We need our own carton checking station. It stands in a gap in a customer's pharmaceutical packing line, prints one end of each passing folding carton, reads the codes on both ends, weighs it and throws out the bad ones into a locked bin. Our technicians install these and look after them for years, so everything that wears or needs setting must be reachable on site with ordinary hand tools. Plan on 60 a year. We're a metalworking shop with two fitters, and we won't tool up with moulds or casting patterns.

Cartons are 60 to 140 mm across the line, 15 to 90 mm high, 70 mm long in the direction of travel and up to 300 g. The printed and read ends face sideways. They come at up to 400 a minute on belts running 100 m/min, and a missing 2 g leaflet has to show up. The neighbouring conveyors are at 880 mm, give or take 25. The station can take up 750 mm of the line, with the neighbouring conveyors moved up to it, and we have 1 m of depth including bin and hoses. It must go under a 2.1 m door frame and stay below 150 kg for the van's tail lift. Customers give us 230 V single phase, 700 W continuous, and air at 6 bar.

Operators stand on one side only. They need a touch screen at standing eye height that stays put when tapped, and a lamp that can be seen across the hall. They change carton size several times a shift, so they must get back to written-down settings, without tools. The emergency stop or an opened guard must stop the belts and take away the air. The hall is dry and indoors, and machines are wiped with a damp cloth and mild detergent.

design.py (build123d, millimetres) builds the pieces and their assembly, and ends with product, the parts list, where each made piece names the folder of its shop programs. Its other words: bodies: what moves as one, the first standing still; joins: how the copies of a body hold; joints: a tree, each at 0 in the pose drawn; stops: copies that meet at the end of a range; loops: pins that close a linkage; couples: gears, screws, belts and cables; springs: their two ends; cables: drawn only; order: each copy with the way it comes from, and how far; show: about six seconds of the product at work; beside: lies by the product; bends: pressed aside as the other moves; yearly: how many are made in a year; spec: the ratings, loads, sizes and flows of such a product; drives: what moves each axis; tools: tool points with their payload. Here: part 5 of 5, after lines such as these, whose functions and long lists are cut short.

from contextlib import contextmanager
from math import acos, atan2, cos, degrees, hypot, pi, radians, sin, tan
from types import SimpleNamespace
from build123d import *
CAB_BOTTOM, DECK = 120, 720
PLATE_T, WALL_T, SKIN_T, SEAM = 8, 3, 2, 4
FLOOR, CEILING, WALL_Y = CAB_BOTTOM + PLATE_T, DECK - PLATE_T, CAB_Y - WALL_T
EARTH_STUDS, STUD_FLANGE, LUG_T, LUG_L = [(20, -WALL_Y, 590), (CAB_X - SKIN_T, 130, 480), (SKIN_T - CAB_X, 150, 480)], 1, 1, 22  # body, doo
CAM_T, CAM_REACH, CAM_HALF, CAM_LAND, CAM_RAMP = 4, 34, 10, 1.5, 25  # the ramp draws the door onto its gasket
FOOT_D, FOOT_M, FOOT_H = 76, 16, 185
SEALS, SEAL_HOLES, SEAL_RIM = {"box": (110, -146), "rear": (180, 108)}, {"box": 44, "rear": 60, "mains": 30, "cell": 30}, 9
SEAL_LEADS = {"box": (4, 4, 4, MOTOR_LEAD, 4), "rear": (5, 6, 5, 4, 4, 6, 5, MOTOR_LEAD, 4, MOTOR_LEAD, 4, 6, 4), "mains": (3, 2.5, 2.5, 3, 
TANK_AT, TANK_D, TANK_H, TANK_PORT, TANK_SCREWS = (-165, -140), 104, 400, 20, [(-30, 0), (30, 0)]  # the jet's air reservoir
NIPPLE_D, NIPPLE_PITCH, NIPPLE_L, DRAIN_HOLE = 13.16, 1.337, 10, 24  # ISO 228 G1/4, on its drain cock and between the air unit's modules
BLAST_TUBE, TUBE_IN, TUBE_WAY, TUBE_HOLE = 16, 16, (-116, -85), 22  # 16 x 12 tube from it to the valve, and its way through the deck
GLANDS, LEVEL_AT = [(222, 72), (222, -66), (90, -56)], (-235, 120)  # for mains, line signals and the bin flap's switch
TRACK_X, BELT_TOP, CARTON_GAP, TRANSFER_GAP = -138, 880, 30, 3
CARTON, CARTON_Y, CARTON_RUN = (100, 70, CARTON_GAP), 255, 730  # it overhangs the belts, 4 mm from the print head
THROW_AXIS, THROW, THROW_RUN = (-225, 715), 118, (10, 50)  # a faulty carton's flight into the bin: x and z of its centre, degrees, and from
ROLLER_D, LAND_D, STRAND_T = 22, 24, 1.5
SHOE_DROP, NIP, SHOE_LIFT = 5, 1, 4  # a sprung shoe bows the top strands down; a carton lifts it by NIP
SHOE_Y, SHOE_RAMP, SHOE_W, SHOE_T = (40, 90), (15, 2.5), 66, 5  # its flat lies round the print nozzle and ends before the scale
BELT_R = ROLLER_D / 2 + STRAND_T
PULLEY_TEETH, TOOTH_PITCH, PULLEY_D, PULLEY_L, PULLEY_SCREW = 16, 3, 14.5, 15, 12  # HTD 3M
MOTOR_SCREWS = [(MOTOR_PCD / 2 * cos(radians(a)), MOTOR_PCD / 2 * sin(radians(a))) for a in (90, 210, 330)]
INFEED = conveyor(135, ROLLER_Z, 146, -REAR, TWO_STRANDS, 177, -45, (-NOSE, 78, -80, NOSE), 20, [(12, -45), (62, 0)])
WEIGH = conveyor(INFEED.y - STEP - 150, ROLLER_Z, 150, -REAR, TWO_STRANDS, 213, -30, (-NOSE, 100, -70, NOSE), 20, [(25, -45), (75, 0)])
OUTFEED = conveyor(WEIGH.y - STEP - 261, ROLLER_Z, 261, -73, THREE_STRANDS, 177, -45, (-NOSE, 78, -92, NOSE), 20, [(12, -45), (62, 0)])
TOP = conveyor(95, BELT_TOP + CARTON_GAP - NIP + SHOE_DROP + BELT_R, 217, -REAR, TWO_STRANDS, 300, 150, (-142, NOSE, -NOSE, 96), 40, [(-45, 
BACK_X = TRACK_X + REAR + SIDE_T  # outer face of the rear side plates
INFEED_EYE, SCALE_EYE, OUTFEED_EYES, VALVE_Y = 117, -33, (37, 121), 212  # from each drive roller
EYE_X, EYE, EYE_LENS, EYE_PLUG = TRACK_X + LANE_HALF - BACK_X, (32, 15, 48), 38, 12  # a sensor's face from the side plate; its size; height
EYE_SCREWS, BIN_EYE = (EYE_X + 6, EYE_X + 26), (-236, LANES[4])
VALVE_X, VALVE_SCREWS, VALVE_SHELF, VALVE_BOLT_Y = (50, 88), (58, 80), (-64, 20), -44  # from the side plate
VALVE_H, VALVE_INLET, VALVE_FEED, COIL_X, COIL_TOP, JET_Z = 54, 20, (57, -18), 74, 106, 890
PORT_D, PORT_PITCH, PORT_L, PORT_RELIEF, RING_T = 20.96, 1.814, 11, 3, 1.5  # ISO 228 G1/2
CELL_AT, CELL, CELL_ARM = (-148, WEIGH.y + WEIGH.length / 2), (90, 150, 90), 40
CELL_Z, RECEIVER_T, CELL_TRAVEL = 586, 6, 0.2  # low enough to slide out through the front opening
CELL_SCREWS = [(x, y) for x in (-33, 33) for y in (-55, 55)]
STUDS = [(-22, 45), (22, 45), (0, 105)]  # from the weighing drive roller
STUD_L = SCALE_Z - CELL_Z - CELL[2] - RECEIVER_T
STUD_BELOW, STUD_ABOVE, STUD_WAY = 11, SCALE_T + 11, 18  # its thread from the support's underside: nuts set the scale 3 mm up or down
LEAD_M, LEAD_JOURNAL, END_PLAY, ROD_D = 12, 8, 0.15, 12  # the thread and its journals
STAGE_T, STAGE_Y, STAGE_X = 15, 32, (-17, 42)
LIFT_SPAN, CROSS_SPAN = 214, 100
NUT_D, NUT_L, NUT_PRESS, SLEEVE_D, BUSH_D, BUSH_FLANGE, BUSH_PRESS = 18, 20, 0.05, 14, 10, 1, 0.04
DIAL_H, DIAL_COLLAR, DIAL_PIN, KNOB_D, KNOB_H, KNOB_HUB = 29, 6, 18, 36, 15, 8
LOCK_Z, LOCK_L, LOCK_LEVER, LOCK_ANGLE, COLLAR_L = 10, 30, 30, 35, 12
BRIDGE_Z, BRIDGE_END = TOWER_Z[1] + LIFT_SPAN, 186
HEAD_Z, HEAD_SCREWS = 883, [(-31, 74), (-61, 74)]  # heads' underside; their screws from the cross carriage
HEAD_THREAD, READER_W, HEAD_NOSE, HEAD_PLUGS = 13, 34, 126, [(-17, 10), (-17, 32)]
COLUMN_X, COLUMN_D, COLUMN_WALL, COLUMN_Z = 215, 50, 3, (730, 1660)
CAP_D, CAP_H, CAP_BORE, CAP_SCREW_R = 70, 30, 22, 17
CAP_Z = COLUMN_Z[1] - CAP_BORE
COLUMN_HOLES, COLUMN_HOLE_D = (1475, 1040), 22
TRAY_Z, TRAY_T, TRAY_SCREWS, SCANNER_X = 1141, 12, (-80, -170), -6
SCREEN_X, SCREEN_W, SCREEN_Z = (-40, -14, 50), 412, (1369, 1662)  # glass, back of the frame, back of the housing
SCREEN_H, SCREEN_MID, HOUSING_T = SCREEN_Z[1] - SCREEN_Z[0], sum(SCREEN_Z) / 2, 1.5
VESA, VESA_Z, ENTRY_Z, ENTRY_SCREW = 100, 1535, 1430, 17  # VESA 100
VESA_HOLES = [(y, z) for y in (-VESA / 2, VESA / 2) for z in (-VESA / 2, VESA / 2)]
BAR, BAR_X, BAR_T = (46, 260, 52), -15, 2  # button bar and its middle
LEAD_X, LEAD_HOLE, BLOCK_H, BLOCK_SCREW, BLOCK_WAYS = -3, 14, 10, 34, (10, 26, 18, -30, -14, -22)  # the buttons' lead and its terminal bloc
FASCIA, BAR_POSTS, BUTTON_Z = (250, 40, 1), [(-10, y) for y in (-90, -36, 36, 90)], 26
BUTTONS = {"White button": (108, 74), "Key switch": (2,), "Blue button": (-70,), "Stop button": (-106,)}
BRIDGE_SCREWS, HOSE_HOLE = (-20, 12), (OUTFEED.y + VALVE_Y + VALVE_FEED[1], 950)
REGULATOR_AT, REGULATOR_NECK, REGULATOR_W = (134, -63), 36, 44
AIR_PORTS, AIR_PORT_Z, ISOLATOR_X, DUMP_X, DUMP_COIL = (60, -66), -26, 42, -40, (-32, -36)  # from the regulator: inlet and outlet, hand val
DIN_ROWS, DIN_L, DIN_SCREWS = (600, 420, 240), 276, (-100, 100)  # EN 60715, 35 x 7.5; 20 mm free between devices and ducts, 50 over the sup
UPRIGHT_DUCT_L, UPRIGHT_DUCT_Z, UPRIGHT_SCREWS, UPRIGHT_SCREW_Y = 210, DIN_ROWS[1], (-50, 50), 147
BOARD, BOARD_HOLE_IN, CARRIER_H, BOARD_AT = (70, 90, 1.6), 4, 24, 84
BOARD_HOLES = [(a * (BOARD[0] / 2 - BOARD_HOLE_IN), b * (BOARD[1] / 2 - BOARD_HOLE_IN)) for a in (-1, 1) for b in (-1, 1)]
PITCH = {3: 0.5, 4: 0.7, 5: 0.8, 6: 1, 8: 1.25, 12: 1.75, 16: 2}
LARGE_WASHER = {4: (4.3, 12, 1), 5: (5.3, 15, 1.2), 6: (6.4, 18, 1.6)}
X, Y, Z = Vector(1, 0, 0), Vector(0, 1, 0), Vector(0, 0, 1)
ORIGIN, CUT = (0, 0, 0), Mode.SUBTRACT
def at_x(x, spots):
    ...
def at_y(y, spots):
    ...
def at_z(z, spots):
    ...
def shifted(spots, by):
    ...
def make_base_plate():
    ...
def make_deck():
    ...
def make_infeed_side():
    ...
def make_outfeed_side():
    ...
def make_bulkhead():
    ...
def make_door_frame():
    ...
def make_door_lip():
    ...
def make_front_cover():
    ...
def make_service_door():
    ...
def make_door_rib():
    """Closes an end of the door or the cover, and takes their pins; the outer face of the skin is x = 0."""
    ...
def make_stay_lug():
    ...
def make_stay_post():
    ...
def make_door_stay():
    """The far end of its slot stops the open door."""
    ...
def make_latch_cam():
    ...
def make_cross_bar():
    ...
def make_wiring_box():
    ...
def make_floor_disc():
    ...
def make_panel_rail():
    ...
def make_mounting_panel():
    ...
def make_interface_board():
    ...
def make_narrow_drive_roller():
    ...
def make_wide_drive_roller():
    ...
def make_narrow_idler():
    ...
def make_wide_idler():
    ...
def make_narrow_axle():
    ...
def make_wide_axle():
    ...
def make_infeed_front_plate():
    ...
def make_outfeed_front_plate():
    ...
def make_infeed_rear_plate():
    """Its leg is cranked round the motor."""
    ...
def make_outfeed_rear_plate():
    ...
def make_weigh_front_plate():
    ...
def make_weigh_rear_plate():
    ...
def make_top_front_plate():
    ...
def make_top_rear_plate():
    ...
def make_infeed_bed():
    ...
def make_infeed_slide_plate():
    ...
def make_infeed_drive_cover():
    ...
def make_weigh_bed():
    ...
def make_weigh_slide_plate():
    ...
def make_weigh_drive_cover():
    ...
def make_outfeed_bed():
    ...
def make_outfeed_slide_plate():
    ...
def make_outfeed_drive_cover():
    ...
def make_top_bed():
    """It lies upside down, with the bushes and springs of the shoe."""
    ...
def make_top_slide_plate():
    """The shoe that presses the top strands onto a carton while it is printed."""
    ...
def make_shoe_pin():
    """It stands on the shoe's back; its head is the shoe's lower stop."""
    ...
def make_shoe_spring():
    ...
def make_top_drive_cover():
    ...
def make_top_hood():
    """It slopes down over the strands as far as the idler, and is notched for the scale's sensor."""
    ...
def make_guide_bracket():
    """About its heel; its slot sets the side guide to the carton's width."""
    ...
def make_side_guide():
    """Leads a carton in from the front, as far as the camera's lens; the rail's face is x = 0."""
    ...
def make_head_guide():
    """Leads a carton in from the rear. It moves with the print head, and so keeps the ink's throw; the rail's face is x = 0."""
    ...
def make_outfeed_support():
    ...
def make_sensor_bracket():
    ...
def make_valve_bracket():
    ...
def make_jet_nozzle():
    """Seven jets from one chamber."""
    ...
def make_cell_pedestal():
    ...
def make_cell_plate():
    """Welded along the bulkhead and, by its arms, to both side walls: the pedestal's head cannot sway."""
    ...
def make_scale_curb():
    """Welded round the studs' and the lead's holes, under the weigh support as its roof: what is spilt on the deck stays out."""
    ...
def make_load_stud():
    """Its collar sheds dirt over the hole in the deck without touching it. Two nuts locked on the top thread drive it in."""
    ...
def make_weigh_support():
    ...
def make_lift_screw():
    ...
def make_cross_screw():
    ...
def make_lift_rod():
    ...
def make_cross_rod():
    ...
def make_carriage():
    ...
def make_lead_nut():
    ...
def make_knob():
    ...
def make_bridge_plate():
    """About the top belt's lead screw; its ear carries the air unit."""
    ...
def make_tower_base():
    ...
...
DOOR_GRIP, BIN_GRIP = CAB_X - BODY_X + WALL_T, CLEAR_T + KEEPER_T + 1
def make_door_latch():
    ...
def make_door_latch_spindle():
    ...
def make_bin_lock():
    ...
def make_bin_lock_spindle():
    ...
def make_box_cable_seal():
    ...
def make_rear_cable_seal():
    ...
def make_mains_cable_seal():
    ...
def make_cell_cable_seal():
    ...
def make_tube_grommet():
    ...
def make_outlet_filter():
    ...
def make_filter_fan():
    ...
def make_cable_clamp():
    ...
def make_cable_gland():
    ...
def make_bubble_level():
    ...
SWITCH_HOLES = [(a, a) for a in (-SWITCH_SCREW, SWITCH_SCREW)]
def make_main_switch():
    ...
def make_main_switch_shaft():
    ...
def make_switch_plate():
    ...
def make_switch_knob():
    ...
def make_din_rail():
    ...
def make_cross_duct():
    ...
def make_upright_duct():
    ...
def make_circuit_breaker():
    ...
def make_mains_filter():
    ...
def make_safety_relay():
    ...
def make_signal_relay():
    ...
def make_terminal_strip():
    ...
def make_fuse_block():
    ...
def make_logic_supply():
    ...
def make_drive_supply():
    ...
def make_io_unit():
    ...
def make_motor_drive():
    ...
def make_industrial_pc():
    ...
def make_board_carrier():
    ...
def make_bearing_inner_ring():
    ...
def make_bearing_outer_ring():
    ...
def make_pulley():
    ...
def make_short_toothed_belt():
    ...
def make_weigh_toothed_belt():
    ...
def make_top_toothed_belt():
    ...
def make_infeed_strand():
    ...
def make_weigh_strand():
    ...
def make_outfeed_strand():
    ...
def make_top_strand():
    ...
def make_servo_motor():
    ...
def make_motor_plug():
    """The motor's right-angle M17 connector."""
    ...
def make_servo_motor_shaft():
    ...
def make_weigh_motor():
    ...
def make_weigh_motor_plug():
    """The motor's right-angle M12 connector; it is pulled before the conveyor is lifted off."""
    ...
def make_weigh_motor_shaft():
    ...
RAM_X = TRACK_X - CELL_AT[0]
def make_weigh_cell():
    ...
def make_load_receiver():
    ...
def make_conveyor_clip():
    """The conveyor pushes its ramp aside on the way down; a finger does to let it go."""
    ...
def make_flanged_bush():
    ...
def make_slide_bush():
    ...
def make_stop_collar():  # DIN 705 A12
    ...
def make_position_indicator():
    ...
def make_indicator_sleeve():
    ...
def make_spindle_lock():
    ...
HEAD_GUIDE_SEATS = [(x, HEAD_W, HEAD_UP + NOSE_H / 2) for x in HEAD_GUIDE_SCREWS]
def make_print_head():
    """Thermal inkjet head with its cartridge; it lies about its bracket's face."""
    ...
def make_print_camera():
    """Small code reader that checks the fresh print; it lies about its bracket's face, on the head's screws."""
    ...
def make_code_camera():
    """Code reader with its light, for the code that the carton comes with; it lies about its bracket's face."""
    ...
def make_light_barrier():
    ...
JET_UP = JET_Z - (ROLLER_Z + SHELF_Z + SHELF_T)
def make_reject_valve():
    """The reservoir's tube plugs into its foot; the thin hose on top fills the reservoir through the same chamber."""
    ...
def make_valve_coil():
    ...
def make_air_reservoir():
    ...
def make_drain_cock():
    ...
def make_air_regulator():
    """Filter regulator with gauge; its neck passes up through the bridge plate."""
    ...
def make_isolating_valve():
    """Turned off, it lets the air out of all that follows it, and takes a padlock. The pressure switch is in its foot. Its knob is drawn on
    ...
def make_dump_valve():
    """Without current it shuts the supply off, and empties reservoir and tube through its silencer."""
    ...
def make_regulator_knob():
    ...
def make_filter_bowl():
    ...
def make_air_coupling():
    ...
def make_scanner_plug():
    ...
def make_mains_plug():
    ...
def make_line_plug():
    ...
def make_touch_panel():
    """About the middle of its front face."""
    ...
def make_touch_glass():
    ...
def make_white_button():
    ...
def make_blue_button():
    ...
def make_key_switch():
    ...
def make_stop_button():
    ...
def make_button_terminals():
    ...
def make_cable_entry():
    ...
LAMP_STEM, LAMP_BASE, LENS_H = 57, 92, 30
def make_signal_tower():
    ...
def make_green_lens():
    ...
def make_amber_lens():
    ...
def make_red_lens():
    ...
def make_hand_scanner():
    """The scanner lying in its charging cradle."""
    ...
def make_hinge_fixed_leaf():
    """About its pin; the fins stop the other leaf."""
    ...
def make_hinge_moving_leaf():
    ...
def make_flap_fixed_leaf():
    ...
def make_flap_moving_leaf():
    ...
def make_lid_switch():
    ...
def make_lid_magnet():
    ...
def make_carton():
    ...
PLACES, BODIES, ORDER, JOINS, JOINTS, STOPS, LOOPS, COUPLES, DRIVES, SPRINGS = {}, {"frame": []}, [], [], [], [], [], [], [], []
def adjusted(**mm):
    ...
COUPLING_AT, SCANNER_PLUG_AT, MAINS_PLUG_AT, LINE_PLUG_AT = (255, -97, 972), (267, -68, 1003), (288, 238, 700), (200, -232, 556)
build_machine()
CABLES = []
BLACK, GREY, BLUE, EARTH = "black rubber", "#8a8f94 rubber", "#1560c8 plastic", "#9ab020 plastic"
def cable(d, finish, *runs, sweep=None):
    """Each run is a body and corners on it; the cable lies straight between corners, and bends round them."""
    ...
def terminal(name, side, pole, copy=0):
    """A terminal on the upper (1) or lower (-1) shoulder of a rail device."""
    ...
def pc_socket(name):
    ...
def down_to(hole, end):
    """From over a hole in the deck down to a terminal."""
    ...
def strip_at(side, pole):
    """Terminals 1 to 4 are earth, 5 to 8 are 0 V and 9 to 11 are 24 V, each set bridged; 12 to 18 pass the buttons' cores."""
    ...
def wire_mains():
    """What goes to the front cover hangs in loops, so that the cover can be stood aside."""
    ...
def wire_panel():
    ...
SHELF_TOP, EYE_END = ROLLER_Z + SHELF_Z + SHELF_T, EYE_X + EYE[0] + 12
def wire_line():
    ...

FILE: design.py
def wire_column():
    t, up, top = terminal, (COLUMN_X, 0), SCREEN_Z[0] - BAR[2] + BAR_T + BLOCK_H
    for s, start, end in ((1, (32, 0, VESA_Z - 68), pc_socket("display")), (-1, (LEAD_X, 1.8, top), strip_at(1, 14))):
        z, hole = ENTRY_Z + 4.5 * s, (COLUMN_X + 4 + 5 * s, 4 * s)
        cable(6, GREY, ("terminal tilt", start, (start[0], 0, z), (126, 0, z)),
              ("frame", (158, 4 * s, COLUMN_HOLES[0] + 4 * s), (*hole, COLUMN_HOLES[0] + 4 * s), (*hole, 1430), (*hole, end.Z), end))
    cable(3, GREY, ("terminal tilt", (LEAD_X, -3.2, top), (LEAD_X, -3.2, VESA_Z - 68)))  # 24 V for the touch panel
    x, z = BAR_X - BAR[0] / 2 - FASCIA[2] + 30, SCREEN_Z[0] - BAR[2] + BUTTON_Z
    contacts = [(y + aside, z + rise) for name, ys in BUTTONS.items() for y in ys for aside, rise in (((-4, 4), (4, -4)) if name == "Stop button" else ((4, 0),))]
    for (y, high), end in zip(contacts, BLOCK_WAYS):  # two cores for each contact; the stop button has two contacts
        for k, finish in enumerate((BLUE, BLACK)):
            cable(1.8, finish, ("terminal tilt", (x, y, high + 2 * k), (x + 9, y, high + 2 * k), (x + 9, end + 4 * k, high + 2 * k), (x + 9, end + 4 * k, top)))
    cable(4, GREY, ("frame", (*up, CAP_Z + CAP_H + LAMP_STEM), (*up, 1620), (COLUMN_X, 13, 1560), (COLUMN_X, 13, 900), *down_to((COLUMN_X, 13), t("IO unit", 1, 10))))
    z, end = TRAY_Z + TRAY_T + 12, pc_socket("scanner")
    cable(4, BLACK, ("frame", (COLUMN_X + SCANNER_X - 37, -70, z), (148, -55, z + 15), (140, 0, 1120), (172, 50, 1065), (265, 45, COLUMN_HOLES[1] + 15), (265, -3, COLUMN_HOLES[1]), (COLUMN_X + 2, -6, COLUMN_HOLES[1]),
                     (COLUMN_X + 2, -13, 990), (COLUMN_X + 2, -13, end.Z), (110, end.Y, end.Z), end))
    cable(4, BLACK, ("frame", (COLUMN_X + SCANNER_X + 38, -100, z), (288, -95, z + 10), (283, -75, 1100), Vector(SCANNER_PLUG_AT) + Z * 23))
    end = t("Signal relay", 1, 1)
    cable(7, "#d8d8d4 rubber", ("frame", end, (100, end.Y, end.Z), (*GLANDS[1], end.Z), (*GLANDS[1], 800), (300, -95, 790), (325, -100, 735), (285, -105, 722), (250, -130, 800), (232, -232, 890),
                                (236, -232, 556), LINE_PLUG_AT))


def lay_hoses():
    inlet = (Pos(COUPLING_AT) * Rot(0, 20, 0) * Pos(20, 0, 0)).position
    cable(8, BLUE, ("frame", (128, -235, 625), (215, -235, 655), (290, -228, 722), (335, -195, 820), (318, -135, 925), (290, -97, 960), inlet))
    (x, y), z = REGULATOR_AT, BRIDGE_Z + AIR_PORT_Z
    cable(8, BLACK, ("frame", (Pos(COUPLING_AT) * Rot(0, 20, 0) * Pos(-14, 0, 0)).position, (226, -95, z - 4), (216, y, z), (x + AIR_PORTS[0], y, z)))
    feed = Vector(BACK_X + VALVE_FEED[0], HOSE_HOLE[0], SHELF_TOP + VALVE_H + 12)
    cable(6, BLUE, ("frame", (x + AIR_PORTS[1], y, z), (42, y, z), (42, *HOSE_HOLE), (feed.X, *HOSE_HOLE), feed))
    tank, foot = Vector(*TANK_AT, FLOOR + TANK_H + TANK_PORT), Vector(BACK_X + VALVE_INLET, OUTFEED.y + VALVE_Y, SHELF_TOP)
    cable(BLAST_TUBE, BLUE, ("frame", tank - Z * TUBE_IN, tank + Z * 35, (*TUBE_WAY, CEILING - 40), (*TUBE_WAY, DECK + 35), foot - Z * 36, foot + Z * TUBE_IN), sweep=30)


wire_mains()
wire_panel()
wire_line()
wire_column()
lay_hoses()


def copies(piece, name):
    return [at * piece for at in PLACES[name]]


if __name__ == "__main__":
    assembly = Compound(children=[
        *copies(make_base_plate(), "Base plate"),  # Base plate
        *copies(make_stay_post(), "Stay post"),  # Stay post
        *copies(make_nut(16), "Nut M16"),  # Nut M16
        *copies(make_cell_pedestal(), "Cell pedestal"),  # Cell pedestal
        *copies(make_cell_plate(), "Cell plate"),  # Cell plate
        *copies(make_bulkhead(), "Bulkhead"),  # Bulkhead
        *copies(make_infeed_side(), "Infeed side"),  # Infeed side
        *copies(make_outfeed_side(), "Outfeed side"),  # Outfeed side
        *copies(make_earth_stud(), "Earth stud"),  # Earth stud
        *copies(make_earth_lug(), "Earth lug"),  # Earth lug
        *copies(make_lock_washer(), "Lock washer"),  # Lock washer
        *copies(make_nut(6), "Nut M6"),  # Nut M6
        *copies(make_door_frame(), "Door frame"),  # Door frame
        *copies(make_deck(), "Deck"),  # Deck
        *copies(make_scale_curb(), "Scale curb"),  # Scale curb
        *copies(make_door_lip(), "Door lip"),  # Door lip
        *copies(make_levelling_foot(), "Levelling foot"),  # Levelling foot
        *copies(make_box_cable_seal(), "Box cable seal"),  # Box cable seal
        *copies(make_rear_cable_seal(), "Rear cable seal"),  # Rear cable seal
        *copies(make_tube_grommet(), "Tube grommet"),  # Tube grommet
        *copies(make_mains_cable_seal(), "Mains cable seal"),  # Mains cable seal
        *copies(make_cell_cable_seal(), "Cell cable seal"),  # Cell cable seal
        *copies(make_cable_gland(), "Cable gland"),  # Cable gland
        *copies(make_bubble_level(), "Bubble level"),  # Bubble level
        *copies(make_button_screw(3, 16), "Button screw M3x16"),  # Button screw M3x16
        *copies(make_air_reservoir(), "Air reservoir"),  # Air reservoir
        *copies(make_screw(6, 16), "Screw M6x16"),  # Screw M6x16
        *copies(make_drain_cock(), "Drain cock"),  # Drain cock
        *copies(make_filter_fan(), "Filter fan"),  # Filter fan
        *copies(make_column_socket(), "Column socket"),  # Column socket
        *copies(make_column(), "Column"),  # Column
        *copies(make_column_grommet(), "Column grommet"),  # Column grommet
        *copies(make_screw(8, 20), "Screw M8x20"),  # Screw M8x20
        *copies(make_cross_bar(), "Cross bar"),  # Cross bar
        *copies(make_dowel(5, 20), "Dowel 5x20"),  # Dowel 5x20
        *copies(make_guard_post(), "Guard post"),  # Guard post
        *copies(make_screw(6, 25), "Screw M6x25"),  # Screw M6x25
        *copies(make_screw(8, 30), "Screw M8x30"),  # Screw M8x30
        *copies(make_screw(6, 20), "Screw M6x20"),  # Screw M6x20
        *copies(make_hex_spacer(4, 60), "Hex spacer M4x60"),  # Hex spacer M4x60
        *copies(make_wiring_box(), "Wiring box"),  # Wiring box
        *copies(make_window_grommet(), "Window grommet"),  # Window grommet
        *copies(make_button_screw(4, 8), "Button screw M4x8"),  # Button screw M4x8
        *copies(make_cable_clamp(), "Cable clamp"),  # Cable clamp
        *copies(make_screw(4, 40), "Screw M4x40"),  # Screw M4x40
        *copies(make_outfeed_support(), "Outfeed support"),  # Outfeed support
        *copies(make_screw(8, 25), "Screw M8x25"),  # Screw M8x25
        *copies(make_nut(8), "Nut M8"),  # Nut M8
        *copies(make_screw(6, 12), "Screw M6x12"),  # Screw M6x12
        *copies(make_infeed_bed(), "Infeed bed"),  # Infeed bed
        *copies(make_infeed_slide_plate(), "Infeed slide plate"),  # Infeed slide plate
        *copies(make_countersunk_screw(4, 12), "Countersunk screw M4x12"),  # Countersunk screw M4x12
        *copies(make_infeed_rear_plate(), "Infeed rear plate"),  # Infeed rear plate
        *copies(make_screw(5, 16), "Screw M5x16"),  # Screw M5x16
        *copies(make_narrow_drive_roller(), "Narrow drive roller"),  # Narrow drive roller
        *copies(make_bearing_inner_ring(), "Bearing inner ring"),  # Bearing inner ring
        *copies(make_bearing_outer_ring(), "Bearing outer ring"),  # Bearing outer ring
        *copies(make_narrow_idler(), "Narrow idler"),  # Narrow idler
        *copies(make_narrow_axle(), "Narrow axle"),  # Narrow axle
        *copies(make_infeed_strand(), "Infeed strand"),  # Infeed strand
        *copies(make_infeed_front_plate(), "Infeed front plate"),  # Infeed front plate
        *copies(make_take_up_screw(), "Hexagon screw M3x16"),  # Hexagon screw M3x16
        *copies(make_servo_motor(), "Servo motor"),  # Servo motor
        *copies(make_servo_motor_shaft(), "Servo motor shaft"),  # Servo motor shaft
        *copies(make_motor_plug(), "Motor plug"),  # Motor plug
        *copies(make_screw(4, 12), "Screw M4x12"),  # Screw M4x12
        *copies(make_pulley(), "Pulley"),  # Pulley
        *copies(make_set_screw(3, 3), "Set screw M3x3"),  # Set screw M3x3
        *copies(make_short_toothed_belt(), "Short toothed belt"),  # Short toothed belt
        *copies(make_hex_spacer(4, 20), "Hex spacer M4x20"),  # Hex spacer M4x20
        *copies(make_infeed_drive_cover(), "Infeed drive cover"),  # Infeed drive cover
        *copies(make_retaining_washer(), "Retaining washer"),  # Retaining washer
        *copies(make_outfeed_bed(), "Outfeed bed"),  # Outfeed bed
        *copies(make_outfeed_slide_plate(), "Outfeed slide plate"),  # Outfeed slide plate
        *copies(make_outfeed_rear_plate(), "Outfeed rear plate"),  # Outfeed rear plate
        *copies(make_wide_drive_roller(), "Wide drive roller"),  # Wide drive roller
        *copies(make_wide_idler(), "Wide idler"),  # Wide idler
        *copies(make_wide_axle(), "Wide axle"),  # Wide axle
        *copies(make_outfeed_strand(), "Outfeed strand"),  # Outfeed strand
        *copies(make_outfeed_front_plate(), "Outfeed front plate"),  # Outfeed front plate
        *copies(make_hex_spacer(4, 40), "Hex spacer M4x40"),  # Hex spacer M4x40
        *copies(make_outfeed_drive_cover(), "Outfeed drive cover"),  # Outfeed drive cover
        *copies(make_sensor_bracket(), "Sensor bracket"),  # Sensor bracket
        *copies(make_light_barrier(), "Light barrier"),  # Light barrier
        *copies(make_button_screw(3, 10), "Button screw M3x10"),  # Button screw M3x10
        *copies(make_button_screw(4, 10), "Button screw M4x10"),  # Button screw M4x10
        *copies(make_valve_bracket(), "Valve bracket"),  # Valve bracket
        *copies(make_reject_valve(), "Reject valve"),  # Reject valve
        *copies(make_valve_coil(), "Valve coil"),  # Valve coil
        *copies(make_sealing_ring(), "Sealing ring"),  # Sealing ring
        *copies(make_jet_nozzle(), "Jet nozzle"),  # Jet nozzle
        *copies(make_weigh_cell(), "Weigh cell"),  # Weigh cell
        *copies(make_load_receiver(), "Load receiver"),  # Load receiver
        *copies(make_load_stud(), "Load stud"),  # Load stud
        *copies(make_weigh_support(), "Weigh support"),  # Weigh support
        *copies(make_dowel(4, 16), "Dowel 4x16"),  # Dowel 4x16
        *copies(make_weigh_bed(), "Weigh bed"),  # Weigh bed
        *copies(make_weigh_slide_plate(), "Weigh slide plate"),  # Weigh slide plate
        *copies(make_weigh_rear_plate(), "Weigh rear plate"),  # Weigh rear plate
        *copies(make_weigh_strand(), "Weigh strand"),  # Weigh strand
        *copies(make_weigh_front_plate(), "Weigh front plate"),  # Weigh front plate
        *copies(make_weigh_motor(), "Weigh motor"),  # Weigh motor
        *copies(make_weigh_motor_shaft(), "Weigh motor shaft"),  # Weigh motor shaft
        *copies(make_weigh_motor_plug(), "Weigh motor plug"),  # Weigh motor plug
        *copies(make_weigh_toothed_belt(), "Weigh toothed belt"),  # Weigh toothed belt
        *copies(make_weigh_drive_cover(), "Weigh drive cover"),  # Weigh drive cover
        *copies(make_conveyor_clip(), "Conveyor clip"),  # Conveyor clip
        *copies(make_tower_leg(), "Tower leg"),  # Tower leg
        *copies(make_tower_base(), "Tower base"),  # Tower base
        *copies(make_flanged_bush(), "Flanged bush"),  # Flanged bush
        *copies(make_lift_rod(), "Lift rod"),  # Lift rod
        *copies(make_stop_collar(), "Stop collar"),  # Stop collar
        *copies(make_set_screw(6, 5), "Set screw M6x5"),  # Set screw M6x5
        *copies(make_carriage(), "Carriage"),  # Carriage
        *copies(make_lead_nut(), "Lead nut"),  # Lead nut
        *copies(make_slide_bush(), "Slide bush"),  # Slide bush
        *copies(make_lift_screw(), "Lift screw"),  # Lift screw
        *copies(make_bridge_plate(), "Bridge plate"),  # Bridge plate

        *copies(make_countersunk_screw(6, 25), "Countersunk screw M6x25"),  # Countersunk screw M6x25
        *copies(make_position_indicator(), "Position indicator"),  # Position indicator
        *copies(make_indicator_sleeve(), "Indicator sleeve"),  # Indicator sleeve
        *copies(make_set_screw(3, 5), "Set screw M3x5"),  # Set screw M3x5
        *copies(make_knob(), "Knob"),  # Knob
        *copies(make_set_screw(4, 6), "Set screw M4x6"),  # Set screw M4x6
        *copies(make_spindle_lock(), "Spindle lock"),  # Spindle lock
        *copies(make_air_regulator(), "Air regulator"),  # Air regulator
        *copies(make_regulator_knob(), "Regulator knob"),  # Regulator knob
        *copies(make_filter_bowl(), "Filter bowl"),  # Filter bowl
        *copies(make_isolating_valve(), "Isolating valve"),  # Isolating valve
        *copies(make_dump_valve(), "Dump valve"),  # Dump valve
        *copies(make_regulator_nut(), "Regulator nut"),  # Regulator nut
        *copies(make_screw(6, 60), "Screw M6x60"),  # Screw M6x60
        *copies(make_panel_rail(), "Panel rail"),  # Panel rail
        *copies(make_clinch_nut(5), "Clinch nut M5"),  # Clinch nut M5
        *copies(make_button_screw(5, 10), "Button screw M5x10"),  # Button screw M5x10
        *copies(make_mounting_panel(), "Mounting panel"),  # Mounting panel
        *copies(make_din_rail(), "DIN rail"),  # DIN rail
        *copies(make_button_screw(4, 6), "Button screw M4x6"),  # Button screw M4x6
        *copies(make_motor_drive(), "Motor drive"),  # Motor drive
        *copies(make_terminal_strip(), "Terminal strip"),  # Terminal strip
        *copies(make_fuse_block(), "Fuse block"),  # Fuse block
        *copies(make_io_unit(), "IO unit"),  # IO unit
        *copies(make_signal_relay(), "Signal relay"),  # Signal relay
        *copies(make_industrial_pc(), "Industrial PC"),  # Industrial PC
        *copies(make_safety_relay(), "Safety relay"),  # Safety relay
        *copies(make_drive_supply(), "Drive supply"),  # Drive supply
        *copies(make_mains_filter(), "Mains filter"),  # Mains filter
        *copies(make_logic_supply(), "Logic supply"),  # Logic supply
        *copies(make_circuit_breaker(), "Circuit breaker"),  # Circuit breaker
        *copies(make_board_carrier(), "Board carrier"),  # Board carrier
        *copies(make_interface_board(), "Interface board"),  # Interface board
        *copies(make_button_screw(3, 8), "Button screw M3x8"),  # Button screw M3x8
        *copies(make_cross_duct(), "Cross duct"),  # Cross duct
        *copies(make_upright_duct(), "Upright duct"),  # Upright duct
        *copies(make_door_washer(), "Door washer"),  # Door washer
        *copies(make_service_door(), "Service door"),  # Service door
        *copies(make_door_rib(), "Door rib"),  # Door rib
        *copies(make_stay_lug(), "Stay lug"),  # Stay lug
        *copies(make_door_gasket(), "Door gasket"),  # Door gasket
        *copies(make_outlet_filter(), "Outlet filter"),  # Outlet filter
        *copies(make_door_latch(), "Door latch"),  # Door latch
        *copies(make_door_latch_spindle(), "Door latch spindle"),  # Door latch spindle
        *copies(make_panel_nut(), "Panel nut"),  # Panel nut
        *copies(make_latch_cam(), "Latch cam"),  # Latch cam
        *copies(make_large_washer(5), "Large washer M5"),  # Large washer M5
        *copies(make_door_stay(), "Door stay"),  # Door stay
        *copies(make_shoulder_screw(), "Shoulder screw"),  # Shoulder screw
        *copies(make_dowel(6, 16), "Dowel 6x16"),  # Dowel 6x16
        *copies(make_front_cover(), "Front cover"),  # Front cover
        *copies(make_clinch_nut(6), "Clinch nut M6"),  # Clinch nut M6
        *copies(make_main_switch(), "Main switch"),  # Main switch
        *copies(make_main_switch_shaft(), "Main switch shaft"),  # Main switch shaft
        *copies(make_switch_plate(), "Switch plate"),  # Switch plate
        *copies(make_screw(4, 20), "Screw M4x20"),  # Screw M4x20
        *copies(make_switch_knob(), "Switch knob"),  # Switch knob
        *copies(make_set_screw(6, 16), "Set screw M6x16"),  # Set screw M6x16
        *copies(make_front_base(), "Front base"),  # Front base
        *copies(make_front_prop(), "Front prop"),  # Front prop
        *copies(make_guard_stay(), "Guard stay"),  # Guard stay
        *copies(make_head_plate(), "Head plate"),  # Head plate
        *copies(make_screw(8, 16), "Screw M8x16"),  # Screw M8x16
        *copies(make_top_bed(), "Top bed"),  # Top bed
        *copies(make_shoe_pin(), "Shoe pin"),  # Shoe pin
        *copies(make_shoe_spring(), "Shoe spring"),  # Shoe spring
        *copies(make_top_slide_plate(), "Top slide plate"),  # Top slide plate
        *copies(make_top_rear_plate(), "Top rear plate"),  # Top rear plate
        *copies(make_top_arm(), "Top arm"),  # Top arm
        *copies(make_screw(5, 20), "Screw M5x20"),  # Screw M5x20
        *copies(make_top_strand(), "Top strand"),  # Top strand
        *copies(make_top_front_plate(), "Top front plate"),  # Top front plate
        *copies(make_top_toothed_belt(), "Top toothed belt"),  # Top toothed belt
        *copies(make_top_drive_cover(), "Top drive cover"),  # Top drive cover
        *copies(make_top_hood(), "Top hood"),  # Top hood
        *copies(make_screw(5, 40), "Screw M5x40"),  # Screw M5x40
        *copies(make_end_plate(), "End plate"),  # End plate
        *copies(make_cross_rod(), "Cross rod"),  # Cross rod
        *copies(make_cross_screw(), "Cross screw"),  # Cross screw
        *copies(make_rear_cross_plate(), "Rear cross plate"),  # Rear cross plate
        *copies(make_head_bracket(), "Head bracket"),  # Head bracket
        *copies(make_print_head(), "Print head"),  # Print head
        *copies(make_print_camera(), "Print camera"),  # Print camera
        *copies(make_head_guide(), "Head guide"),  # Head guide
        *copies(make_screw(5, 55), "Screw M5x55"),  # Screw M5x55
        *copies(make_front_cross_plate(), "Front cross plate"),  # Front cross plate
        *copies(make_code_camera(), "Code camera"),  # Code camera
        *copies(make_guide_bracket(), "Guide bracket"),  # Guide bracket
        *copies(make_side_guide(), "Side guide"),  # Side guide
        *copies(make_guard_rear_wall(), "Guard rear wall"),  # Guard rear wall
        *copies(make_guard_infeed_wall(), "Guard infeed wall"),  # Guard infeed wall
        *copies(make_guard_outfeed_wall(), "Guard outfeed wall"),  # Guard outfeed wall
        *copies(make_draught_shield(), "Draught shield"),  # Draught shield
        *copies(make_guard_front_wall(), "Guard front wall"),  # Guard front wall
        *copies(make_lid_switch(), "Lid switch"),  # Lid switch
        *copies(make_large_washer(4), "Large washer M4"),  # Large washer M4
        *copies(make_button_screw(4, 12), "Button screw M4x12"),  # Button screw M4x12
        *copies(make_insert(4, 5), "Insert M4x5"),  # Insert M4x5
        *copies(make_button_screw(5, 16), "Button screw M5x16"),  # Button screw M5x16
        *copies(make_screw(5, 30), "Screw M5x30"),  # Screw M5x30
        *copies(make_nut(5), "Nut M5"),  # Nut M5
        *copies(make_guard_lid(), "Guard lid"),  # Guard lid
        *copies(make_lid_magnet(), "Lid magnet"),  # Lid magnet
        *copies(make_hinge_fixed_leaf(), "Hinge fixed leaf"),  # Hinge fixed leaf
        *copies(make_hinge_moving_leaf(), "Hinge moving leaf"),  # Hinge moving leaf
        *copies(make_bin_spacer(), "Bin spacer"),  # Bin spacer
        *copies(make_bin_side(), "Bin side"),  # Bin side
        *copies(make_bin_floor(), "Bin floor"),  # Bin floor
        *copies(make_bin_back(), "Bin back"),  # Bin back
        *copies(make_bin_roof(), "Bin roof"),  # Bin roof
        *copies(make_bin_keeper(), "Bin keeper"),  # Bin keeper
        *copies(make_bin_baffle(), "Bin baffle"),  # Bin baffle
        *copies(make_bin_block(), "Bin block"),  # Bin block
        *copies(make_large_washer(6), "Large washer M6"),  # Large washer M6
        *copies(make_button_screw(6, 30), "Button screw M6x30"),  # Button screw M6x30
        *copies(make_bin_flap(), "Bin flap"),  # Bin flap
        *copies(make_bin_lock(), "Bin lock"),  # Bin lock
        *copies(make_bin_lock_spindle(), "Bin lock spindle"),  # Bin lock spindle
        *copies(make_flap_fixed_leaf(), "Flap fixed leaf"),  # Flap fixed leaf
        *copies(make_flap_moving_leaf(), "Flap moving leaf"),  # Flap moving leaf
        *copies(make_scanner_tray(), "Scanner tray"),  # Scanner tray
        *copies(make_hand_scanner(), "Hand scanner"),  # Hand scanner
        *copies(make_set_screw(6, 12), "Set screw M6x12"),  # Set screw M6x12
        *copies(make_column_cap(), "Column cap"),  # Column cap
        *copies(make_signal_tower(), "Signal tower"),  # Signal tower
        *copies(make_green_lens(), "Green lens"),  # Green lens
        *copies(make_amber_lens(), "Amber lens"),  # Amber lens
        *copies(make_red_lens(), "Red lens"),  # Red lens
        *copies(make_screw(4, 16), "Screw M4x16"),  # Screw M4x16
        *copies(make_set_screw(6, 10), "Set screw M6x10"),  # Set screw M6x10
        *copies(make_terminal_arm(), "Terminal arm"),  # Terminal arm
        *copies(make_arm_cap(), "Arm cap"),  # Arm cap
        *copies(make_screw(6, 30), "Screw M6x30"),  # Screw M6x30
        *copies(make_touch_panel(), "Touch panel"),  # Touch panel
        *copies(make_touch_glass(), "Touch glass"),  # Touch glass
        *copies(make_terminal_housing(), "Terminal housing"),  # Terminal housing
        *copies(make_housing_grommet(), "Housing grommet"),  # Housing grommet
        *copies(make_tilt_beam(), "Tilt beam"),  # Tilt beam
        *copies(make_vesa_plate(), "VESA plate"),  # VESA plate
        *copies(make_countersunk_screw(6, 16), "Countersunk screw M6x16"),  # Countersunk screw M6x16
        *copies(make_cable_entry(), "Cable entry"),  # Cable entry
        *copies(make_hex_spacer(4, 50), "Hex spacer M4x50"),  # Hex spacer M4x50
        *copies(make_button_bar(), "Button bar"),  # Button bar
        *copies(make_button_terminals(), "Button terminals"),  # Button terminals
        *copies(make_button_fascia(), "Button fascia"),  # Button fascia
        *copies(make_white_button(), "White button"),  # White button
        *copies(make_key_switch(), "Key switch"),  # Key switch
        *copies(make_blue_button(), "Blue button"),  # Blue button
        *copies(make_stop_button(), "Stop button"),  # Stop button
        *copies(make_friction_washer(), "Friction washer"),  # Friction washer
        *copies(make_disc_spring(), "Disc spring"),  # Disc spring
        *copies(make_pivot_pin(), "Pivot pin"),  # Pivot pin
        *copies(make_pivot_cap(), "Pivot cap"),  # Pivot cap
        *copies(make_countersunk_screw(8, 20), "Countersunk screw M8x20"),  # Countersunk screw M8x20
        *copies(make_dowel(6, 80), "Dowel 6x80"),  # Dowel 6x80
        *copies(make_air_coupling(), "Air coupling"),  # Air coupling
        *copies(make_scanner_plug(), "Scanner plug"),  # Scanner plug
        *copies(make_mains_plug(), "Mains plug"),  # Mains plug
        *copies(make_line_plug(), "Line plug"),  # Line plug
        *copies(make_floor_disc(), "Floor disc"),  # Floor disc
        *copies(make_carton(), "Carton"),  # Carton
    ])

# ---------------------------------------------------------------- the product
STEEL, ALLOY, CLEAR = "stainless steel 304", "aluminium 6061-T6", "acrylic"
BRUSHED = "brushed stainless steel"
MADE = {
    (STEEL, BRUSHED): [
        "Base plate", "Deck", "Infeed side", "Outfeed side", "Door frame", "Door lip", "Front cover", "Service door", "Door rib", "Stay lug", "Stay post", "Latch cam", "Wiring box", "Floor disc",
        "Cell pedestal", "Cell plate", "Scale curb", "Load stud", "Narrow drive roller", "Wide drive roller", "Narrow axle", "Wide axle", "Infeed drive cover", "Weigh drive cover", "Outfeed drive cover",
        "Top drive cover", "Sensor bracket", "Valve bracket", "Jet nozzle", "Lift screw", "Cross screw", "Lift rod", "Cross rod", "Knob", "Column socket", "Column",
        "Pivot pin", "Pivot cap", "Button bar", "Bulkhead", "Shoe pin", "Shoe spring", "Head guide"],
    (ALLOY, "aluminium"): [
        "Cross bar", "Narrow idler", "Wide idler", "Infeed front plate", "Infeed rear plate", "Weigh front plate", "Weigh rear plate", "Outfeed front plate", "Outfeed rear plate",
        "Top front plate", "Top rear plate", "Infeed bed", "Weigh bed", "Outfeed bed", "Top bed", "Top hood", "Outfeed support", "Weigh support", "Carriage", "Bridge plate",
        "Tower base", "Tower leg", "Bin spacer", "Head plate", "End plate", "Front cross plate", "Rear cross plate", "Front base", "Front prop", "Top arm", "Head bracket",
        "Column cap", "Scanner tray", "Terminal arm", "Arm cap", "Tilt beam", "VESA plate", "Guard post", "Guard stay", "Door stay"],
    ("aluminium 5052-H32", "black paint"): ["Terminal housing", "Button fascia", "Guide bracket", "Side guide"],
    ("galvanised steel DX51D", "zinc steel"): ["Panel rail", "Mounting panel"],
    ("phosphor bronze", "bronze"): ["Lead nut"],
    ("acetal (POM)", "light grey plastic"): ["Infeed slide plate", "Weigh slide plate", "Outfeed slide plate", "Top slide plate"],
    (CLEAR, "clear"): [
        "Guard rear wall", "Guard front wall", "Guard infeed wall", "Guard outfeed wall", "Guard lid", "Bin side", "Bin roof", "Bin back", "Bin floor", "Bin flap", "Bin keeper",
        "Bin baffle", "Bin block", "Draught shield"],
    ("FR4", "green plastic"): ["Interface board"]}
STANDARD = {"Screw": "ISO4762", "Button screw": "ISO7380", "Countersunk screw": "ISO10642", "Hexagon screw": "ISO4017", "Set screw": "ISO4026", "Nut": "ISO4032",
            "Clinch nut": "CLINCH", "Dowel": "ISO2338", "Insert": "INSERT"}


def male(d, z0, z1, pitch=None):
    return [{"male": True, "d": d, "pitch": pitch or PITCH[d], "from": [0, 0, z0], "to": [0, 0, z1]}]


def female(d, spots, into, depth, pitch=None):
    return [{"male": False, "d": d, "pitch": pitch or PITCH[d], "from": list(p), "to": list(Vector(p) + into * depth)} for p in spots]


def module_port(side, nipple):
    """The thread between the regulator and the valve on this side of it."""
    thread = female(NIPPLE_D, [(side * REGULATOR_W / 2, 0, AIR_PORT_Z)], X * -side, NIPPLE_L if nipple else NIPPLE_L + 1, NIPPLE_PITCH)[0]
    return [{**thread, "male": nipple}]


def bought(name, finish, material, grams, threads=(), **more):
    return {"bought": name, "finish": finish, "material": material, "grams": grams, **({"threads": threads} if threads else {}), **more}


def strand_of(c, kind="urethane conveyor belt", grams=18):
    return bought(f"endless {kind} {c.strands[1]} x {round(0.98 * (2 * c.length + pi * ROLLER_D))}", "#1f2f78 rubber", "TPU", grams, flexible=True)  # drawn with its 2% stretch


def toothed_belt(c):
    return bought(f"toothed belt HTD {c.belt}-3M-6", "black rubber", "rubber", 4, flexible=True)


def rail_device(name, finish, grams):
    return bought(f"{name}, DIN rail clip", f"{finish} plastic", "PC V0", grams)


SERVO, SMALL_SERVO = "brushless servo motor 24 V 80 W 0.25 Nm with encoder", "brushless servo motor 24 V 40 W 0.12 Nm with encoder"
CELL_UNIT, DIAL = "force-compensation weigh cell 24 V, 600 g range over 3 kg tare", "digital position indicator, 8 mm hollow shaft"
AIR_UNIT = "air service unit G1/4 10 bar: lockable exhausting hand valve, pressure switch, return-flow filter regulator with gauge, 3/2 dump valve 24 V 2 W"
SWITCH_UNIT, PANEL_UNIT, TOWER_UNIT = "main switch 2-pole 230 V 16 A", "15.6 inch touch panel 24 V 25 W", "three-tier signal tower 24 V 3 W"
HINGE_UNIT, VALVE_UNIT = "torque hinge 40 mm 1.5 Nm with 65 degree stop", "fast pilot-operated 2/2 pulse valve G1/2, 13 mm bore, opens in 12 ms, 24 V 4 W 10 bar"
BUTTON_THREAD = male(22, 0, -14, 1.5)
BOUGHT = {
    "Levelling foot": bought("levelling foot M16 x 150, 76 mm pad with two anchor holes", "stainless steel", STEEL, 480, male(FOOT_M, 48, FOOT_H)),
    "Door gasket": bought("self-adhesive EPDM sponge seal 10 x 6", "black rubber", "foam", 18),
    "Earth stud": bought("earth weld stud ISO 13918 M6 x 12", "stainless steel", STEEL, 3, male(6, STUD_FLANGE, 12)),
    "Earth lug": bought("earth ring lug DIN 46234 6-2.5", "nickel", "copper", 1.5),
    "Lock washer": bought("serrated lock washer DIN 6798 A6.4", "stainless steel", STEEL, 0.4),
    "Window grommet": bought("rubber edge strip for 1.5 mm sheet, 150 long", "black rubber", "rubber EPDM", 4),
    "Housing grommet": bought("rubber grommet 14 x 1.5", "black rubber", "rubber EPDM", 1),
    **{f"Large washer M{m}": bought(f"large washer ISO 7093 M{m}", "stainless steel", STEEL, round(0.006 * d * d * t, 1)) for m, (_, d, t) in LARGE_WASHER.items()},
    "Column grommet": bought("rubber grommet 22 x 3", "black rubber", "rubber EPDM", 2),
    "Door washer": bought("polymer thrust washer 6 x 12 x 1", "dark grey plastic", "acetal (POM)", 0.1),
    "Shoulder screw": bought("shoulder screw DIN 923 M6x4", "stainless steel", STEEL, 6.5, male(6, 0, -9)),
    "Sealing ring": bought("copper ring DIN 7603 A21x26", "copper", "copper", 2.4),
    "Door latch": bought("quarter-turn latch 24 mm", "chrome", "zinc", 40, male(22, 0, 0.2 - DOOR_GRIP, 1.5)),
    "Door latch spindle": bought("quarter-turn latch 24 mm", "chrome", "zinc", 20, female(5, [(0, 0, -DOOR_GRIP - CAM_T)], Z, 10)),
    "Bin lock": bought("quarter-turn lock 15 mm, wing knob with key", "chrome", "zinc", 28, male(22, 0, 0.2 - BIN_GRIP, 1.5)),
    "Bin lock spindle": bought("quarter-turn lock 15 mm, wing knob with key", "chrome", "zinc", 40, female(5, [(0, 0, -BIN_GRIP - CAM_T)], Z, 10)),
    "Panel nut": bought("panel nut M22x1.5", "zinc steel", "zinc", 8, female(22, [ORIGIN], Z, 5, 1.5)),
    **{f"{seal.title()} cable seal": bought(f"slit cable grommet {SEAL_HOLES[seal]} for {len(leads)} leads", "black rubber", "rubber EPDM", SEAL_HOLES[seal] ** 2 // 120) for seal, leads in SEAL_LEADS.items()},
    "Filter fan": bought("filter fan 24 V 5 W 55 m3/h with mat and finger guard, for a 125 mm cut-out", "light grey plastic", "ABS V0", 480),
    "Outlet filter": bought("outlet grille with filter mat, for a 125 mm cut-out", "light grey plastic", "ABS V0", 170),
    "Tube grommet": bought("rubber grommet 22 x 8 for 16 mm tube", "black rubber", "rubber EPDM", 4),
    "Cable clamp": bought("split strain relief clamp for 5 leads", "black plastic", "PA6", 30),
    "Cable gland": {"bought": "GLAND M16", "finish": "nickel"},
    "Bubble level": bought("bubble level 20 mm", "#9ac23a plastic", "acrylic", 3),
    "Main switch": bought(SWITCH_UNIT, "dark grey plastic", "PA6 V0", 130, female(4, at_z(SKIN_T, SWITCH_HOLES), Z, 14)),
    "Main switch shaft": bought(SWITCH_UNIT, "steel", STEEL, 15),
    "Switch plate": bought("main switch front plate 66 x 66", "#d9a21b plastic", "PA6", 30),
    "Switch knob": bought("main switch padlock knob", "#a81616 plastic", "PA6", 25),
    "DIN rail": bought(f"DIN rail 35 x 7.5 x {DIN_L}", "zinc steel", "galvanised steel DX51D", 95),
    "Cross duct": bought(f"slotted wiring duct 25 x 40 x {DIN_L}", "grey plastic", "PVC", 50),
    "Upright duct": bought(f"slotted wiring duct 25 x 40 x {UPRIGHT_DUCT_L}", "grey plastic", "PVC", 38),
    "Circuit breaker": rail_device("circuit breaker 2-pole 230 V C6 A", "white", 230),
    "Mains filter": rail_device("mains filter 230 V 6 A", "light grey", 350),
    "Safety relay": rail_device("two-channel safety relay 24 V, contacts 3 x 8 A", "yellow", 200),
    "Signal relay": rail_device("changeover relay 24 V 6 A", "blue", 70),
    "Terminal strip": rail_device("terminal strip 18 x 2.5 mm2 with earth terminals", "grey", 180),
    "Fuse block": rail_device("fuse terminal block 24 V, 8 ways to 10 A, with 6 mm2 feed combs", "dark grey", 150),
    "Logic supply": rail_device("power supply 230 V to 24 V 10 A", "dark grey", 620),
    "Drive supply": rail_device("power supply 230 V to 24 V 20 A, 30 A for 4 s", "dark grey", 1200),
    "IO unit": rail_device("machine controller 24 V with 16 inputs, 16 outputs, fused sensor supplies and serial ports", "light grey", 400),
    "Motor drive": rail_device("brushless servo drive 24 V 10 A peak with two-channel safe torque off", "green", 180),
    "Industrial PC": rail_device("industrial PC 24 V 3.5 A", "dark grey", 1300),
    "Board carrier": {**rail_device("board carrier 70 x 90", "green", 40), "threads": female(3, at_x(CARRIER_H, BOARD_HOLES), -X, 10)},
    "Bearing inner ring": {"bought": "BEARING 686"},
    "Bearing outer ring": {"bought": "BEARING 686"},
    "Pulley": bought("toothed pulley HTD 16-3M-6, bore 6", "aluminium", ALLOY, 5, female(3, [(6, 0, PULLEY_SCREW)], -X, 3)),
    "Short toothed belt": toothed_belt(INFEED), "Weigh toothed belt": toothed_belt(WEIGH), "Top toothed belt": toothed_belt(TOP),
    "Infeed strand": strand_of(INFEED), "Weigh strand": strand_of(WEIGH), "Outfeed strand": strand_of(OUTFEED), "Top strand": strand_of(TOP, "high-grip urethane belt", 22),
    "Servo motor": bought(SERVO, "black paint", ALLOY, 750, female(4, at_x(0, MOTOR_SCREWS), X, 9)),
    "Servo motor shaft": bought(SERVO, "steel", STEEL, 200),
    "Motor plug": bought(SERVO, "nickel", "zinc", 90),
    "Weigh motor": bought(SMALL_SERVO, "black paint", ALLOY, 300, female(4, at_x(0, MOTOR_SCREWS), X, 9)),
    "Weigh motor shaft": bought(SMALL_SERVO, "steel", STEEL, 90),
    "Weigh motor plug": bought(SMALL_SERVO, "nickel", "zinc", 40),
    "Retaining washer": bought("retaining washer for captive M4 screws, 8 x 0.5", "white plastic", "PA6", 0.1),
    "Weigh cell": bought(CELL_UNIT, "aluminium", ALLOY, 3600, female(6, at_z(0, CELL_SCREWS), Z, 16)),
    "Load receiver": bought(CELL_UNIT, "aluminium", ALLOY, 350, female(6, at_z(CELL[2] + RECEIVER_T, shifted(STUDS, (RAM_X, WEIGH.y - CELL_AT[1]))), -Z, 11)),
    "Conveyor clip": bought("spring clip 14 x 44 x 0.5", "stainless steel", "stainless spring steel 301", 2.5, flexible=True),
    "Flanged bush": bought("polymer flanged bush 8 x 10 x 7.5", "dark grey plastic", "acetal (POM)", 0.5),
    "Slide bush": bought("polymer sleeve bush 12 x 14 x 40", "dark grey plastic", "acetal (POM)", 2),
    "Stop collar": bought("shaft collar DIN 705 A12", "stainless steel", STEEL, 24, female(6, [(11, 0, COLLAR_L / 2)], -X, 5)),
    "Position indicator": bought(DIAL, "#d23a12 plastic", "PA6", 35),
    "Indicator sleeve": bought(DIAL, "blackened steel", "steel C45", 20, female(3, [(9, 0, DIAL_H + DIAL_COLLAR / 2)], -X, 5)),
    "Spindle lock": bought("adjustable clamp lever M5x30, brass-tipped", "#b0303a plastic", STEEL, 16, male(5, 0, -LOCK_L)),
    "Print head": bought("thermal inkjet print head 24 V 10 W with built-in controller", "black plastic", ALLOY, 550,
                         female(5, at_y(0, HEAD_SCREWS), Y, HEAD_THREAD) + female(4, HEAD_GUIDE_SEATS, -Y, 9)),
    "Print camera": bought("compact code reading camera with light 24 V 4 W", "black plastic", ALLOY, 110),
    "Code camera": bought("code reading camera with LED light 24 V 8 W", "aluminium", ALLOY, 600, female(5, at_y(0, HEAD_SCREWS), -Y, HEAD_THREAD)),
    "Light barrier": bought("photoelectric sensor with background suppression 24 V PNP, M8 plug", "dark grey plastic", "ABS", 30, female(3, [(x, 0, 0) for x in EYE_SCREWS], Z, 10)),
    "Reject valve": bought(VALVE_UNIT, "#2f6fd6 paint", ALLOY, 300, female(3, [(x, 0, 0) for x in VALVE_SCREWS], Z, 8) + female(PORT_D, [(VALVE_X[0], 0, JET_UP)], X, PORT_L + 1, PORT_PITCH)),
    "Valve coil": bought(VALVE_UNIT, "grey plastic", "PA6", 60),
    "Air reservoir": bought("compressed air reservoir 3 l 16 bar, for 16 mm tube", "stainless steel", STEEL, 2200,
                            female(6, at_z(0, TANK_SCREWS), Z, 10) + female(NIPPLE_D, [ORIGIN], Z, NIPPLE_L + 1, NIPPLE_PITCH)),
    "Drain cock": bought("mini ball valve G1/4 16 bar", "nickel", "brass C360", 55, male(NIPPLE_D, 0, NIPPLE_L, NIPPLE_PITCH)),
    "Air regulator": bought(AIR_UNIT, "#202426 plastic", "zinc", 300,
                            male(REGULATOR_NECK, 0, STAGE_T + 10, 1.5) + female(32, [(0, 0, -52)], Z, 8, 1.5) + module_port(1, False) + module_port(-1, False)),
    "Isolating valve": bought(AIR_UNIT, "#202426 plastic", "zinc", 210, module_port(1, True)),
    "Dump valve": bought(AIR_UNIT, "#202426 plastic", "zinc", 260, module_port(-1, True)),
    "Regulator knob": bought(AIR_UNIT, "#0f48b0 plastic", "acetal (POM)", 20),
    "Filter bowl": bought(AIR_UNIT, "#9aa0a6 plastic", "PC", 50, male(32, -52, -44, 1.5)),
    "Regulator nut": bought("panel nut M36x1.5", "#0f3a90 plastic", "acetal (POM)", 5, female(REGULATOR_NECK, [ORIGIN], Z, 8, 1.5)),
    "Air coupling": bought("push-in shut-off valve for 8 mm hose", "black plastic", "PA6", 20),
    "Scanner plug": bought("round cable plug 5 V", "black plastic", "ABS", 30),
    "Mains plug": bought("mains plug 230 V 13 A with fuse", "black plastic", "PA6 V0", 50),
    "Line plug": bought("multipole line signal plug 24 V", "#5a6070 plastic", "PA6", 35),
    "Touch panel": bought(PANEL_UNIT, "aluminium", ALLOY, 4300, female(4, at_x(SCREEN_X[2] - HOUSING_T - SCREEN_X[0], shifted(VESA_HOLES, (0, VESA_Z - SCREEN_MID))), -X, 12)
                          + female(4, [(BAR_X + x - SCREEN_X[0], y, -SCREEN_H / 2) for x, y in BAR_POSTS], Z, 9)),
    "Touch glass": bought(PANEL_UNIT, "black plastic", "glass", 800),
    "White button": bought("push button 22 mm 24 V, white", "white plastic", "PA6", 25, BUTTON_THREAD),
    "Blue button": bought("reset button 22 mm 24 V, blue", "#1c46c0 plastic", "PA6", 25, BUTTON_THREAD),
    "Key switch": bought("key switch 22 mm 24 V", "black plastic", "PA6", 35, BUTTON_THREAD),
    "Stop button": bought("emergency stop button 22 mm 24 V, two contacts", "#b81c14 plastic", "PA6", 40, BUTTON_THREAD),
    "Button terminals": bought("terminal block 24 V, 14 ways", "grey plastic", "PA6 V0", 20, female(3, [(0, s * BLOCK_SCREW, 0) for s in (-1, 1)], Z, 8)),
    "Disc spring": bought("disc spring 34 x 12.3 x 1.5, free height 2.5", "stainless steel", "stainless spring steel 301", 9),
    "Cable entry": bought("split cable entry for two leads", "black plastic", "PA6", 15),
    "Friction washer": bought("fibre friction washer 26 x 46 x 1", "dark grey plastic", "phenolic laminate", 2),
    "Signal tower": bought(TOWER_UNIT, "black plastic", "PC", 160, female(4, [(s * CAP_SCREW_R, 0, 0) for s in (-1, 1)], Z, 10)),
    "Green lens": bought(TOWER_UNIT, "#2c8a3c plastic", "PC", 50), "Amber lens": bought(TOWER_UNIT, "#d98a1b plastic", "PC", 50), "Red lens": bought(TOWER_UNIT, "#b81c14 plastic", "PC", 50),
    "Hand scanner": bought("cordless code scanner in its cradle 5 V", "black plastic", "PC-ABS", 480, female(4, [(0, y, 0) for y in TRAY_SCREWS], Z, 10)),
    "Hinge fixed leaf": bought(HINGE_UNIT, "light grey plastic", "zinc", 25),
    "Hinge moving leaf": bought(HINGE_UNIT, "light grey plastic", "zinc", 22),
    "Flap fixed leaf": bought(f"black {HINGE_UNIT}", "black paint", "zinc", 25),
    "Flap moving leaf": bought(f"black {HINGE_UNIT}", "black paint", "zinc", 22),
    "Lid switch": bought("coded magnetic safety switch 24 V", "white plastic", "PA6", 20, female(4, [(s * 11, 0, 0) for s in (-1, 1)], -Y, 9)),
    "Carton": bought("folding carton 100 x 70 x 30 with blisters", "white paper", "card", 40, prop=True),
    "Lid magnet": bought("coded magnet for safety switch", "white plastic", "PA6", 8),
    **{f"Hex spacer M4x{length}": bought(f"hexagon spacer M4 x {length}, male and female", "stainless steel", STEEL, 0.3 * length, male(4, 0, -6) + female(4, [(0, 0, length)], -Z, 10))
       for length in (20, 40, 50, 60)}}
THREADS = {
    "Lead nut": female(LEAD_M, [ORIGIN], Z, NUT_L), "Load stud": male(6, -2, -9) + male(6, STUD_L - STUD_BELOW, STUD_L + STUD_ABOVE),
    "Jet nozzle": male(PORT_D, -PORT_RELIEF, -PORT_L, PORT_PITCH), "Lift screw": male(LEAD_M, 2 - LIFT_SPAN, -2), "Cross screw": male(LEAD_M, 2 - CROSS_SPAN, -2)}

PIECES = {name: {"folder": name.lower().replace(" ", "_"), "material": material, "finish": finish, **({"threads": THREADS[name]} if name in THREADS else {})}
          for (material, finish), names in MADE.items() for name in names} | BOUGHT
PIECES |= {name: {"bought": f"{STANDARD[name.rpartition(' ')[0]]} {name.rpartition(' ')[2]}", "finish": "brass" if "Insert" in name else "stainless steel"} for name in PLACES if name not in PIECES}
JET = (OUTFEED.y + VALVE_Y, JET_Z)
BELTS = {"infeed belt": 1, "top belt": -1, "weigh belt": 1, "outfeed belt": 1}


def carried(mm):
    return {"carton.slide": mm, **{name: round(way * degrees(mm / BELT_R)) for name, way in BELTS.items()}}


product = {
    "name": "MV-50 carton marking, weighing and reject station",
    "yearly": 60,
    "pieces": PIECES, "bodies": BODIES, "joins": JOINS, "joints": JOINTS, "stops": STOPS, "loops": LOOPS, "couples": COUPLES, "drives": DRIVES, "cables": CABLES, "order": ORDER,
    "springs": SPRINGS, "bends": [["Top strand-1", "Carton-1"], ["Top strand-2", "Carton-1"]],
    "tools": [{"on": "Weigh slide plate-1", "at": [TRACK_X, WEIGH.y + WEIGH.length / 2, BELT_TOP], "payload_kg": 0.3}],
    "beside": ["Floor disc-1"],
    "show": [
        {"move": {"main switch": 90, "terminal tilt": 15, "guard lid": 50, **adjusted(top_belt_height=25, print_height=20, camera_height=20, print_reach=30)}, "light": True, "seconds": 1},
        {"move": {"guard lid": 0, **adjusted(top_belt_height=0, print_height=0, camera_height=0, print_reach=0, camera_reach=45)}, "seconds": 1},
        {"move": {**carried(CARTON_Y - CARTON[1] / 2 - TOP.y - SHOE_Y[1]), "top shoe": NIP}, "seconds": 0.2, "steady": True},
        {"move": carried(CARTON_Y + CARTON[1] / 2 - TOP.y - SHOE_Y[0]), "seconds": 0.7, "steady": True},
        {"move": {**carried(CARTON_Y - CELL_AT[1]), "top shoe": 0, "weigh cell": -CELL_TRAVEL / 2}, "seconds": 0.4, "steady": True},
        {"move": {**carried(CARTON_Y - JET[0] + THROW_RUN[0]), "weigh cell": 0}, "seconds": 0.9, "steady": True},
        {"move": {**carried(CARTON_Y - JET[0] + THROW_RUN[1]), "carton.turn": THROW}, "seconds": 0.6, "steady": True},
        {"move": {"bin lock": 90}, "seconds": 0.4},
        {"move": {"bin flap": 55}, "seconds": 0.8}],
    "spec": {"grams": 120000,
             "volts": 230, "watts": 700, "mates": [["VESA plate-1", "VESA 100"]],
             "flows": [{"of": "air", "bar": 6, "in": [BACK_X + VALVE_X[0] + 5, *JET], "out": [BACK_X + EYE_X + 1, *JET], "bore": 3}]}}
